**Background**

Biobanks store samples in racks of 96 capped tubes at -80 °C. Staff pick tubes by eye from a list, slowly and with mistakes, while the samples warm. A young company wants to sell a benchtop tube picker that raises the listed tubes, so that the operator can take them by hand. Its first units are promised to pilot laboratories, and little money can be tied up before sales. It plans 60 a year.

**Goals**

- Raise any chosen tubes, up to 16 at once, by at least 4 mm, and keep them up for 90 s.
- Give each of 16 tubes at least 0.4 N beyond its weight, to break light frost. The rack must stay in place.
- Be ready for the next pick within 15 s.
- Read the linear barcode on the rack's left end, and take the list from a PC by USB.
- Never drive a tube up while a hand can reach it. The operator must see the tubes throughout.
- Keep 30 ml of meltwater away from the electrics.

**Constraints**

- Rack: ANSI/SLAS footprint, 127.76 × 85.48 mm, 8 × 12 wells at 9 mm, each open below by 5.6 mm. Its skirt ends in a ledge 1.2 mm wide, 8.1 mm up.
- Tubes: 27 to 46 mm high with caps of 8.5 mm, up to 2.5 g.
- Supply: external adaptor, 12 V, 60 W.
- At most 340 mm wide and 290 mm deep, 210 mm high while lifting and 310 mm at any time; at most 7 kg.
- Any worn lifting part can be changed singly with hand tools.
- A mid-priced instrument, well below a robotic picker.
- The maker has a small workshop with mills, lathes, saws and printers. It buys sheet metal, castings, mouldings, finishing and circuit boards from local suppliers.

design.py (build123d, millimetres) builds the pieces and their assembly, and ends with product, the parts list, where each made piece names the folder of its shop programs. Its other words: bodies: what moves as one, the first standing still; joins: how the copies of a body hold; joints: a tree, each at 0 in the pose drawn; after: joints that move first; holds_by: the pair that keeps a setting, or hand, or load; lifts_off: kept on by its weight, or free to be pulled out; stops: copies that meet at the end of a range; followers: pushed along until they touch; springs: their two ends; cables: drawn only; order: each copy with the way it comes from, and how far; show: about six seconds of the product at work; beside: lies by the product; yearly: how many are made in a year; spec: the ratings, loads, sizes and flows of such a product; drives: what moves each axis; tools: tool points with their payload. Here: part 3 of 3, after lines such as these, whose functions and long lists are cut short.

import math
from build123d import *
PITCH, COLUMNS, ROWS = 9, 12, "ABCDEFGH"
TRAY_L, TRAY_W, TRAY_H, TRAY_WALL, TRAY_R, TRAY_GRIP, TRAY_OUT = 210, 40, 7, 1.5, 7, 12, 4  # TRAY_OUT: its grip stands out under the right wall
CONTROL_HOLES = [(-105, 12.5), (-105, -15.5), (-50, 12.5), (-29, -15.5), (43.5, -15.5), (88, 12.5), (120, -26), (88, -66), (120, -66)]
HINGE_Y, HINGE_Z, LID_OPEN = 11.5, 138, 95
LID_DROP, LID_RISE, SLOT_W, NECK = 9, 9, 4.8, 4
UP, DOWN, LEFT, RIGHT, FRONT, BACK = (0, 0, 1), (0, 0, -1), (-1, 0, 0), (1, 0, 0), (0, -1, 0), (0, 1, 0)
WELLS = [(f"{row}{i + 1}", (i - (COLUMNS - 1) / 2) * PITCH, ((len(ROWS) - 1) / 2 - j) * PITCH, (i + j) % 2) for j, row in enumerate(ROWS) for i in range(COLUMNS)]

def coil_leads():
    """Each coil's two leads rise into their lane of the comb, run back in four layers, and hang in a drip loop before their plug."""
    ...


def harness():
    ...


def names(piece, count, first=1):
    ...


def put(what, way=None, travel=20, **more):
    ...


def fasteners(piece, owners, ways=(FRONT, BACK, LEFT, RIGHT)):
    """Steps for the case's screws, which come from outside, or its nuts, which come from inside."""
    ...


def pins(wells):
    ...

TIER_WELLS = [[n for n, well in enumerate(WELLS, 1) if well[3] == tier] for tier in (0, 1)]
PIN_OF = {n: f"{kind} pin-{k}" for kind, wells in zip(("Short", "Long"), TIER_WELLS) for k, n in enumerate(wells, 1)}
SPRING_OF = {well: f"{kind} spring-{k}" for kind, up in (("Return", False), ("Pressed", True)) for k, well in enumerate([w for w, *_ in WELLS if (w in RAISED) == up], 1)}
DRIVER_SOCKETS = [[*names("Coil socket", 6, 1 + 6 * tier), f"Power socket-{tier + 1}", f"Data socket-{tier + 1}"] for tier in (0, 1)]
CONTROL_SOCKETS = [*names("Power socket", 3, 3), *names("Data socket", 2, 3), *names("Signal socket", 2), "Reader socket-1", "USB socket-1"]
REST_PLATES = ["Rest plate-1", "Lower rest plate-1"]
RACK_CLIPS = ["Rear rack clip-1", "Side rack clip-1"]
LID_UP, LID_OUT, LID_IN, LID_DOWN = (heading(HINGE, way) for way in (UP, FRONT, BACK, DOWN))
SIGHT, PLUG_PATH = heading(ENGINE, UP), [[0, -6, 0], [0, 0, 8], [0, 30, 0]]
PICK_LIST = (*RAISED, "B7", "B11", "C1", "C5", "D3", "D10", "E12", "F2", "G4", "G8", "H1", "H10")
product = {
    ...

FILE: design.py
    # Rails: 12 V from the external 5 A adaptor, 3.1 A and 3.8 A while the bank refills, through inlet, rocker, the 5 A fuse F1 and reverse diodes (18 AWG);
    #   hold, 9 V 3.4 A with sixteen coils up, from the controller's 5 A step-down converter, whose current the processor reads
    #   and cuts off if it is not that of the coils chosen, or after two minutes;
    #   kick, 30 V from its 44000 uF bank through MOSFET Q1, 12 A at the start for sixteen coils, 10 A after 20 ms and 5 A after 100;
    #   both reach each driver board by a VH pair (18 AWG); 5 V 0.15 A, always on, for processor, lamp, reader and shift registers.
    # Each coil, 0.21 A held and 0.78 A kicked: its own thyristor and flyback diode on its tier's driver, by two 28 AWG leads and a 16-way plug.
    # Shift registers: a six-core cable with their 5 V from the controller to each driver. Lid switch: a pair in series with Q1's gate drive,
    #   which input PD0 only reads through 100k, so no pin can be kicked with the lid open. Each shutting of the lid kicks the chosen coils again.
    # Reader: four cores to the serial port. Lamp: a pair from the 5 V rail. PC: the USB socket.
    # The thyristors stay latched when the lid opens; switching the hold rail off drops the pins, and the rocker cuts every drive.
    # Every cable has slack to unplug it; all are drawn single and taut
    "cables": coil_leads() + harness(),
    # Leads are soldered to lamp, switches and inlet in their groups; the reader's cable gets its plug after it has passed the grommet
    "order": [
        {"group": "controller", "steps": [put("Controller board-1"), put(CONTROL_SOCKETS, UP), put(names("Kick capacitor", 2), UP)]},
        {"group": "base", "steps": [
            put("Base-1"), *fasteners("Case nut", ["Base"]), put(names("Foot nut", 4), UP), put(names("Controller standoff", len(CONTROL_HOLES)), DOWN, 30),
            put(names("Foot", 4), DOWN), put(names("Foot screw", 4), DOWN), put("@controller", UP), put(names("Board screw", len(CONTROL_HOLES), 11), UP)]},
        {"group": "reader", "steps": [
            put("Reader frame-1"), put("Scan engine-1", SIGHT), put(names("Engine screw", 2), SIGHT), put("Reader window-1", RIGHT),
            put("Reader hood-1", UP, 45), put(names("Hood screw", 2), FRONT), put(names("Hood screw", 2, 3), BACK),
            put("Reader tray-1", DOWN), put(names("Hood screw", 2, 5), FRONT), put(names("Hood screw", 2, 7), BACK)]},
        {"group": "wrap", "steps": [
            put("Wrap-1"), put(["Lamp bezel-1", "Lamp-1"], FRONT), put("Lamp nut-1", BACK), put("Grommet-1", RIGHT),
            put("Reader spacer-1", LEFT), put("Reader bracket-1", LEFT), put("@reader", LEFT), put(names("Reader screw", 2), RIGHT, 30)]},
        # On the bench, in a V-block with the plunger pushed right out, each pin is bonded home on its rod, wiped and tried; it keeps the plunger captive
        *({"group": f"lifter {n}", "steps": [put([f"Solenoid-{n}", f"Plunger-{n}", SPRING_OF[well]]), put(PIN_OF[n], UP, 8)]} for n, (well, *_) in enumerate(WELLS, 1)),
        # Each body is held with its leads toward its lane while a thin-walled socket tightens its nut from below; so it also comes out singly
        *({"group": f"tier {tier}", "steps": [
            put(f"Tier plate-{tier + 1}"), put([f"@lifter {n}" for n in TIER_WELLS[tier]], UP), put([f"Solenoid nut-{n}" for n in TIER_WELLS[tier]], DOWN, 15)]} for tier in (0, 1)),
        # Gauge pins through four corner holes centre each wiper while its adhesive sets
        {"group": "seat", "steps": [put("Guide plate-1"), put(names("Clip stud", 4), UP, 8), put(names("Wiper", 2), UP, 8), put(names("Drain pipe", 2), DOWN, 5)]},
        *({"group": f"driver {tier}", "steps": [put(f"Driver board-{tier + 1}"), put(DRIVER_SOCKETS[tier], UP)]} for tier in (0, 1)),
        *({"group": f"shelf {tier}", "steps": [
            put(REST_PLATES[tier]), put(names("Driver standoff", 5, 1 + 5 * tier), DOWN, 25), put(f"Rest pad-{tier + 1}", UP),
            put(f"@driver {tier}", UP), put(names("Board screw", 5, 1 + 5 * tier), UP), put([f"Power plug-{tier + 1}", f"Data plug-{tier + 1}"], UP)]} for tier in (0, 1)),

        # Each comb goes on with the leads standing up through its lanes; they are then laid back and plugged in, in full view
        {"group": "stack", "steps": [
            put("@shelf 1"), put(names("Stack screw", 4), DOWN, 25), put(names("Lower spacer", 4), UP), put("@tier 1", UP, 30), put(names("Pillar", 4, 5), UP),
            put("Lead comb-2", UP, 75), put(names("Coil plug", 6, 7), path=PLUG_PATH), put(names("Stack stud", 4), UP), put("@shelf 0", UP, 75), put(names("Spacer", 4), UP, 30),
            put("@tier 0", UP, 70), put(names("Pillar", 4), UP), put("Lead comb-1", UP), put(names("Coil plug", 6), path=PLUG_PATH), put("@seat", UP, 130)]},
        {"group": "lid", "steps": [
            put("Rear strip-1"), put("Edge guard-1", LID_IN), put(names("Hinge lug", 2), LID_IN), put(names("Lug screw", 4), LID_OUT),
            put("Hinge shaft-1", LEFT, 170), put(names("Set screw", 2), LID_DOWN), put("Lid-1", LID_UP, 50),
            put(names("Clamp screw", 2), LID_IN), put("Backing strip-1", LID_OUT), put(names("Clamp nut", 2), LID_OUT),
            put("Backing strip-2", LID_IN), put(names("Knob bolt", 2), LID_IN), put("Front strip-1", LID_OUT), put(names("Knob", 2), LID_OUT),
            put("Hinge block-1", LEFT, 10), put("Hinge block-2", RIGHT, 10)]},
        {"group": "screen", "steps": [
            put("Lid screen-1"), put(names("Screen block", 2), LEFT, 10), put(names("Screen block", 2, 3), RIGHT, 10),
            put(names("Screen screw", 2), RIGHT), put(names("Screen screw", 2, 3), LEFT)]},
        {"group": "switch", "steps": [
            put("Switch bracket-1"), put(names("Bracket nut", 2), DOWN), put(["Lid switch-1", "Switch plunger-1", "Switch tags-1"], RIGHT),
            put(names("Switch screw", 2), RIGHT), put(names("Switch nut", 2), LEFT, 16), put("Switch gasket-1", UP, 8)]},
        {"group": "deck", "steps": [
            put("Deck-1"), *fasteners("Case nut", ["Deck"]), put("@lid", UP), put(names("Block screw", 4), DOWN),
            put("@screen", UP), put(names("Block screw", 4, 5), DOWN),
            put("@switch", DOWN, 30), put(names("Bracket screw", 2), UP, 8), put("@stack", DOWN, 30), put(names("Deck screw", 4), UP),
            put(RACK_CLIPS, UP, 8), put(names("Clip nut", 4), UP, 8)]},
        {"group": "rear", "steps": [
            put("Rear panel-1"), *fasteners("Case nut", ["Rear panel"]), put(["Power inlet-1", "Inlet contacts-1"], BACK, 25), put("Inlet nut-1", FRONT, 25),
            put(["Power switch-1", "Rocker-1"], BACK, 25)]},
        put("@base"),
        put("@wrap", UP, 50), *fasteners("Case screw", ["Base"], (FRONT, LEFT)),
        put("@deck", UP, 130), *fasteners("Case screw", ["Deck"], (FRONT, LEFT)),
        put([copy.replace("socket", "plug") for copy in CONTROL_SOCKETS[:-1]], path=[[0, 0, 20], [0, 60, 0]]),
        put("@rear", BACK, 30), *fasteners("Case screw", ["Base", "Deck"], (BACK,)), *fasteners("Case screw", ["Rear panel"], (LEFT,)),
        put("Right wall-1", RIGHT), *fasteners("Case screw", ["Base", "Deck", "Rear panel"], (RIGHT,)),
        put("Drip tray-1", RIGHT, TRAY_L),
        put("Rack-1", UP, 30),
        put(names("Tube", 96) + names("Tube cap", 96), UP, 30),
    ],
    "show": [
        {"move": {"lid height": -LID_DROP, "front leg": -LID_DROP, **pins(())}, "seconds": 0.7},
        {"move": {"lid": LID_OPEN}, "seconds": 1.2},
        *({"move": pins([f"{row}{column + k}" for row in ROWS for k in (1, 2)]), "seconds": 0.3} for column in range(0, COLUMNS, 2)),
        {"move": pins(PICK_LIST), "seconds": 0.3},
        {"move": {"lid": 0}, "seconds": 1.5},
        {"move": pins(()), "seconds": 0.5},
    ],
    "beside": ["Drip tray-1"],
    "spec": {"grams": 6200, "volts": 12, "watts": 60},  # the adaptor's rating
}
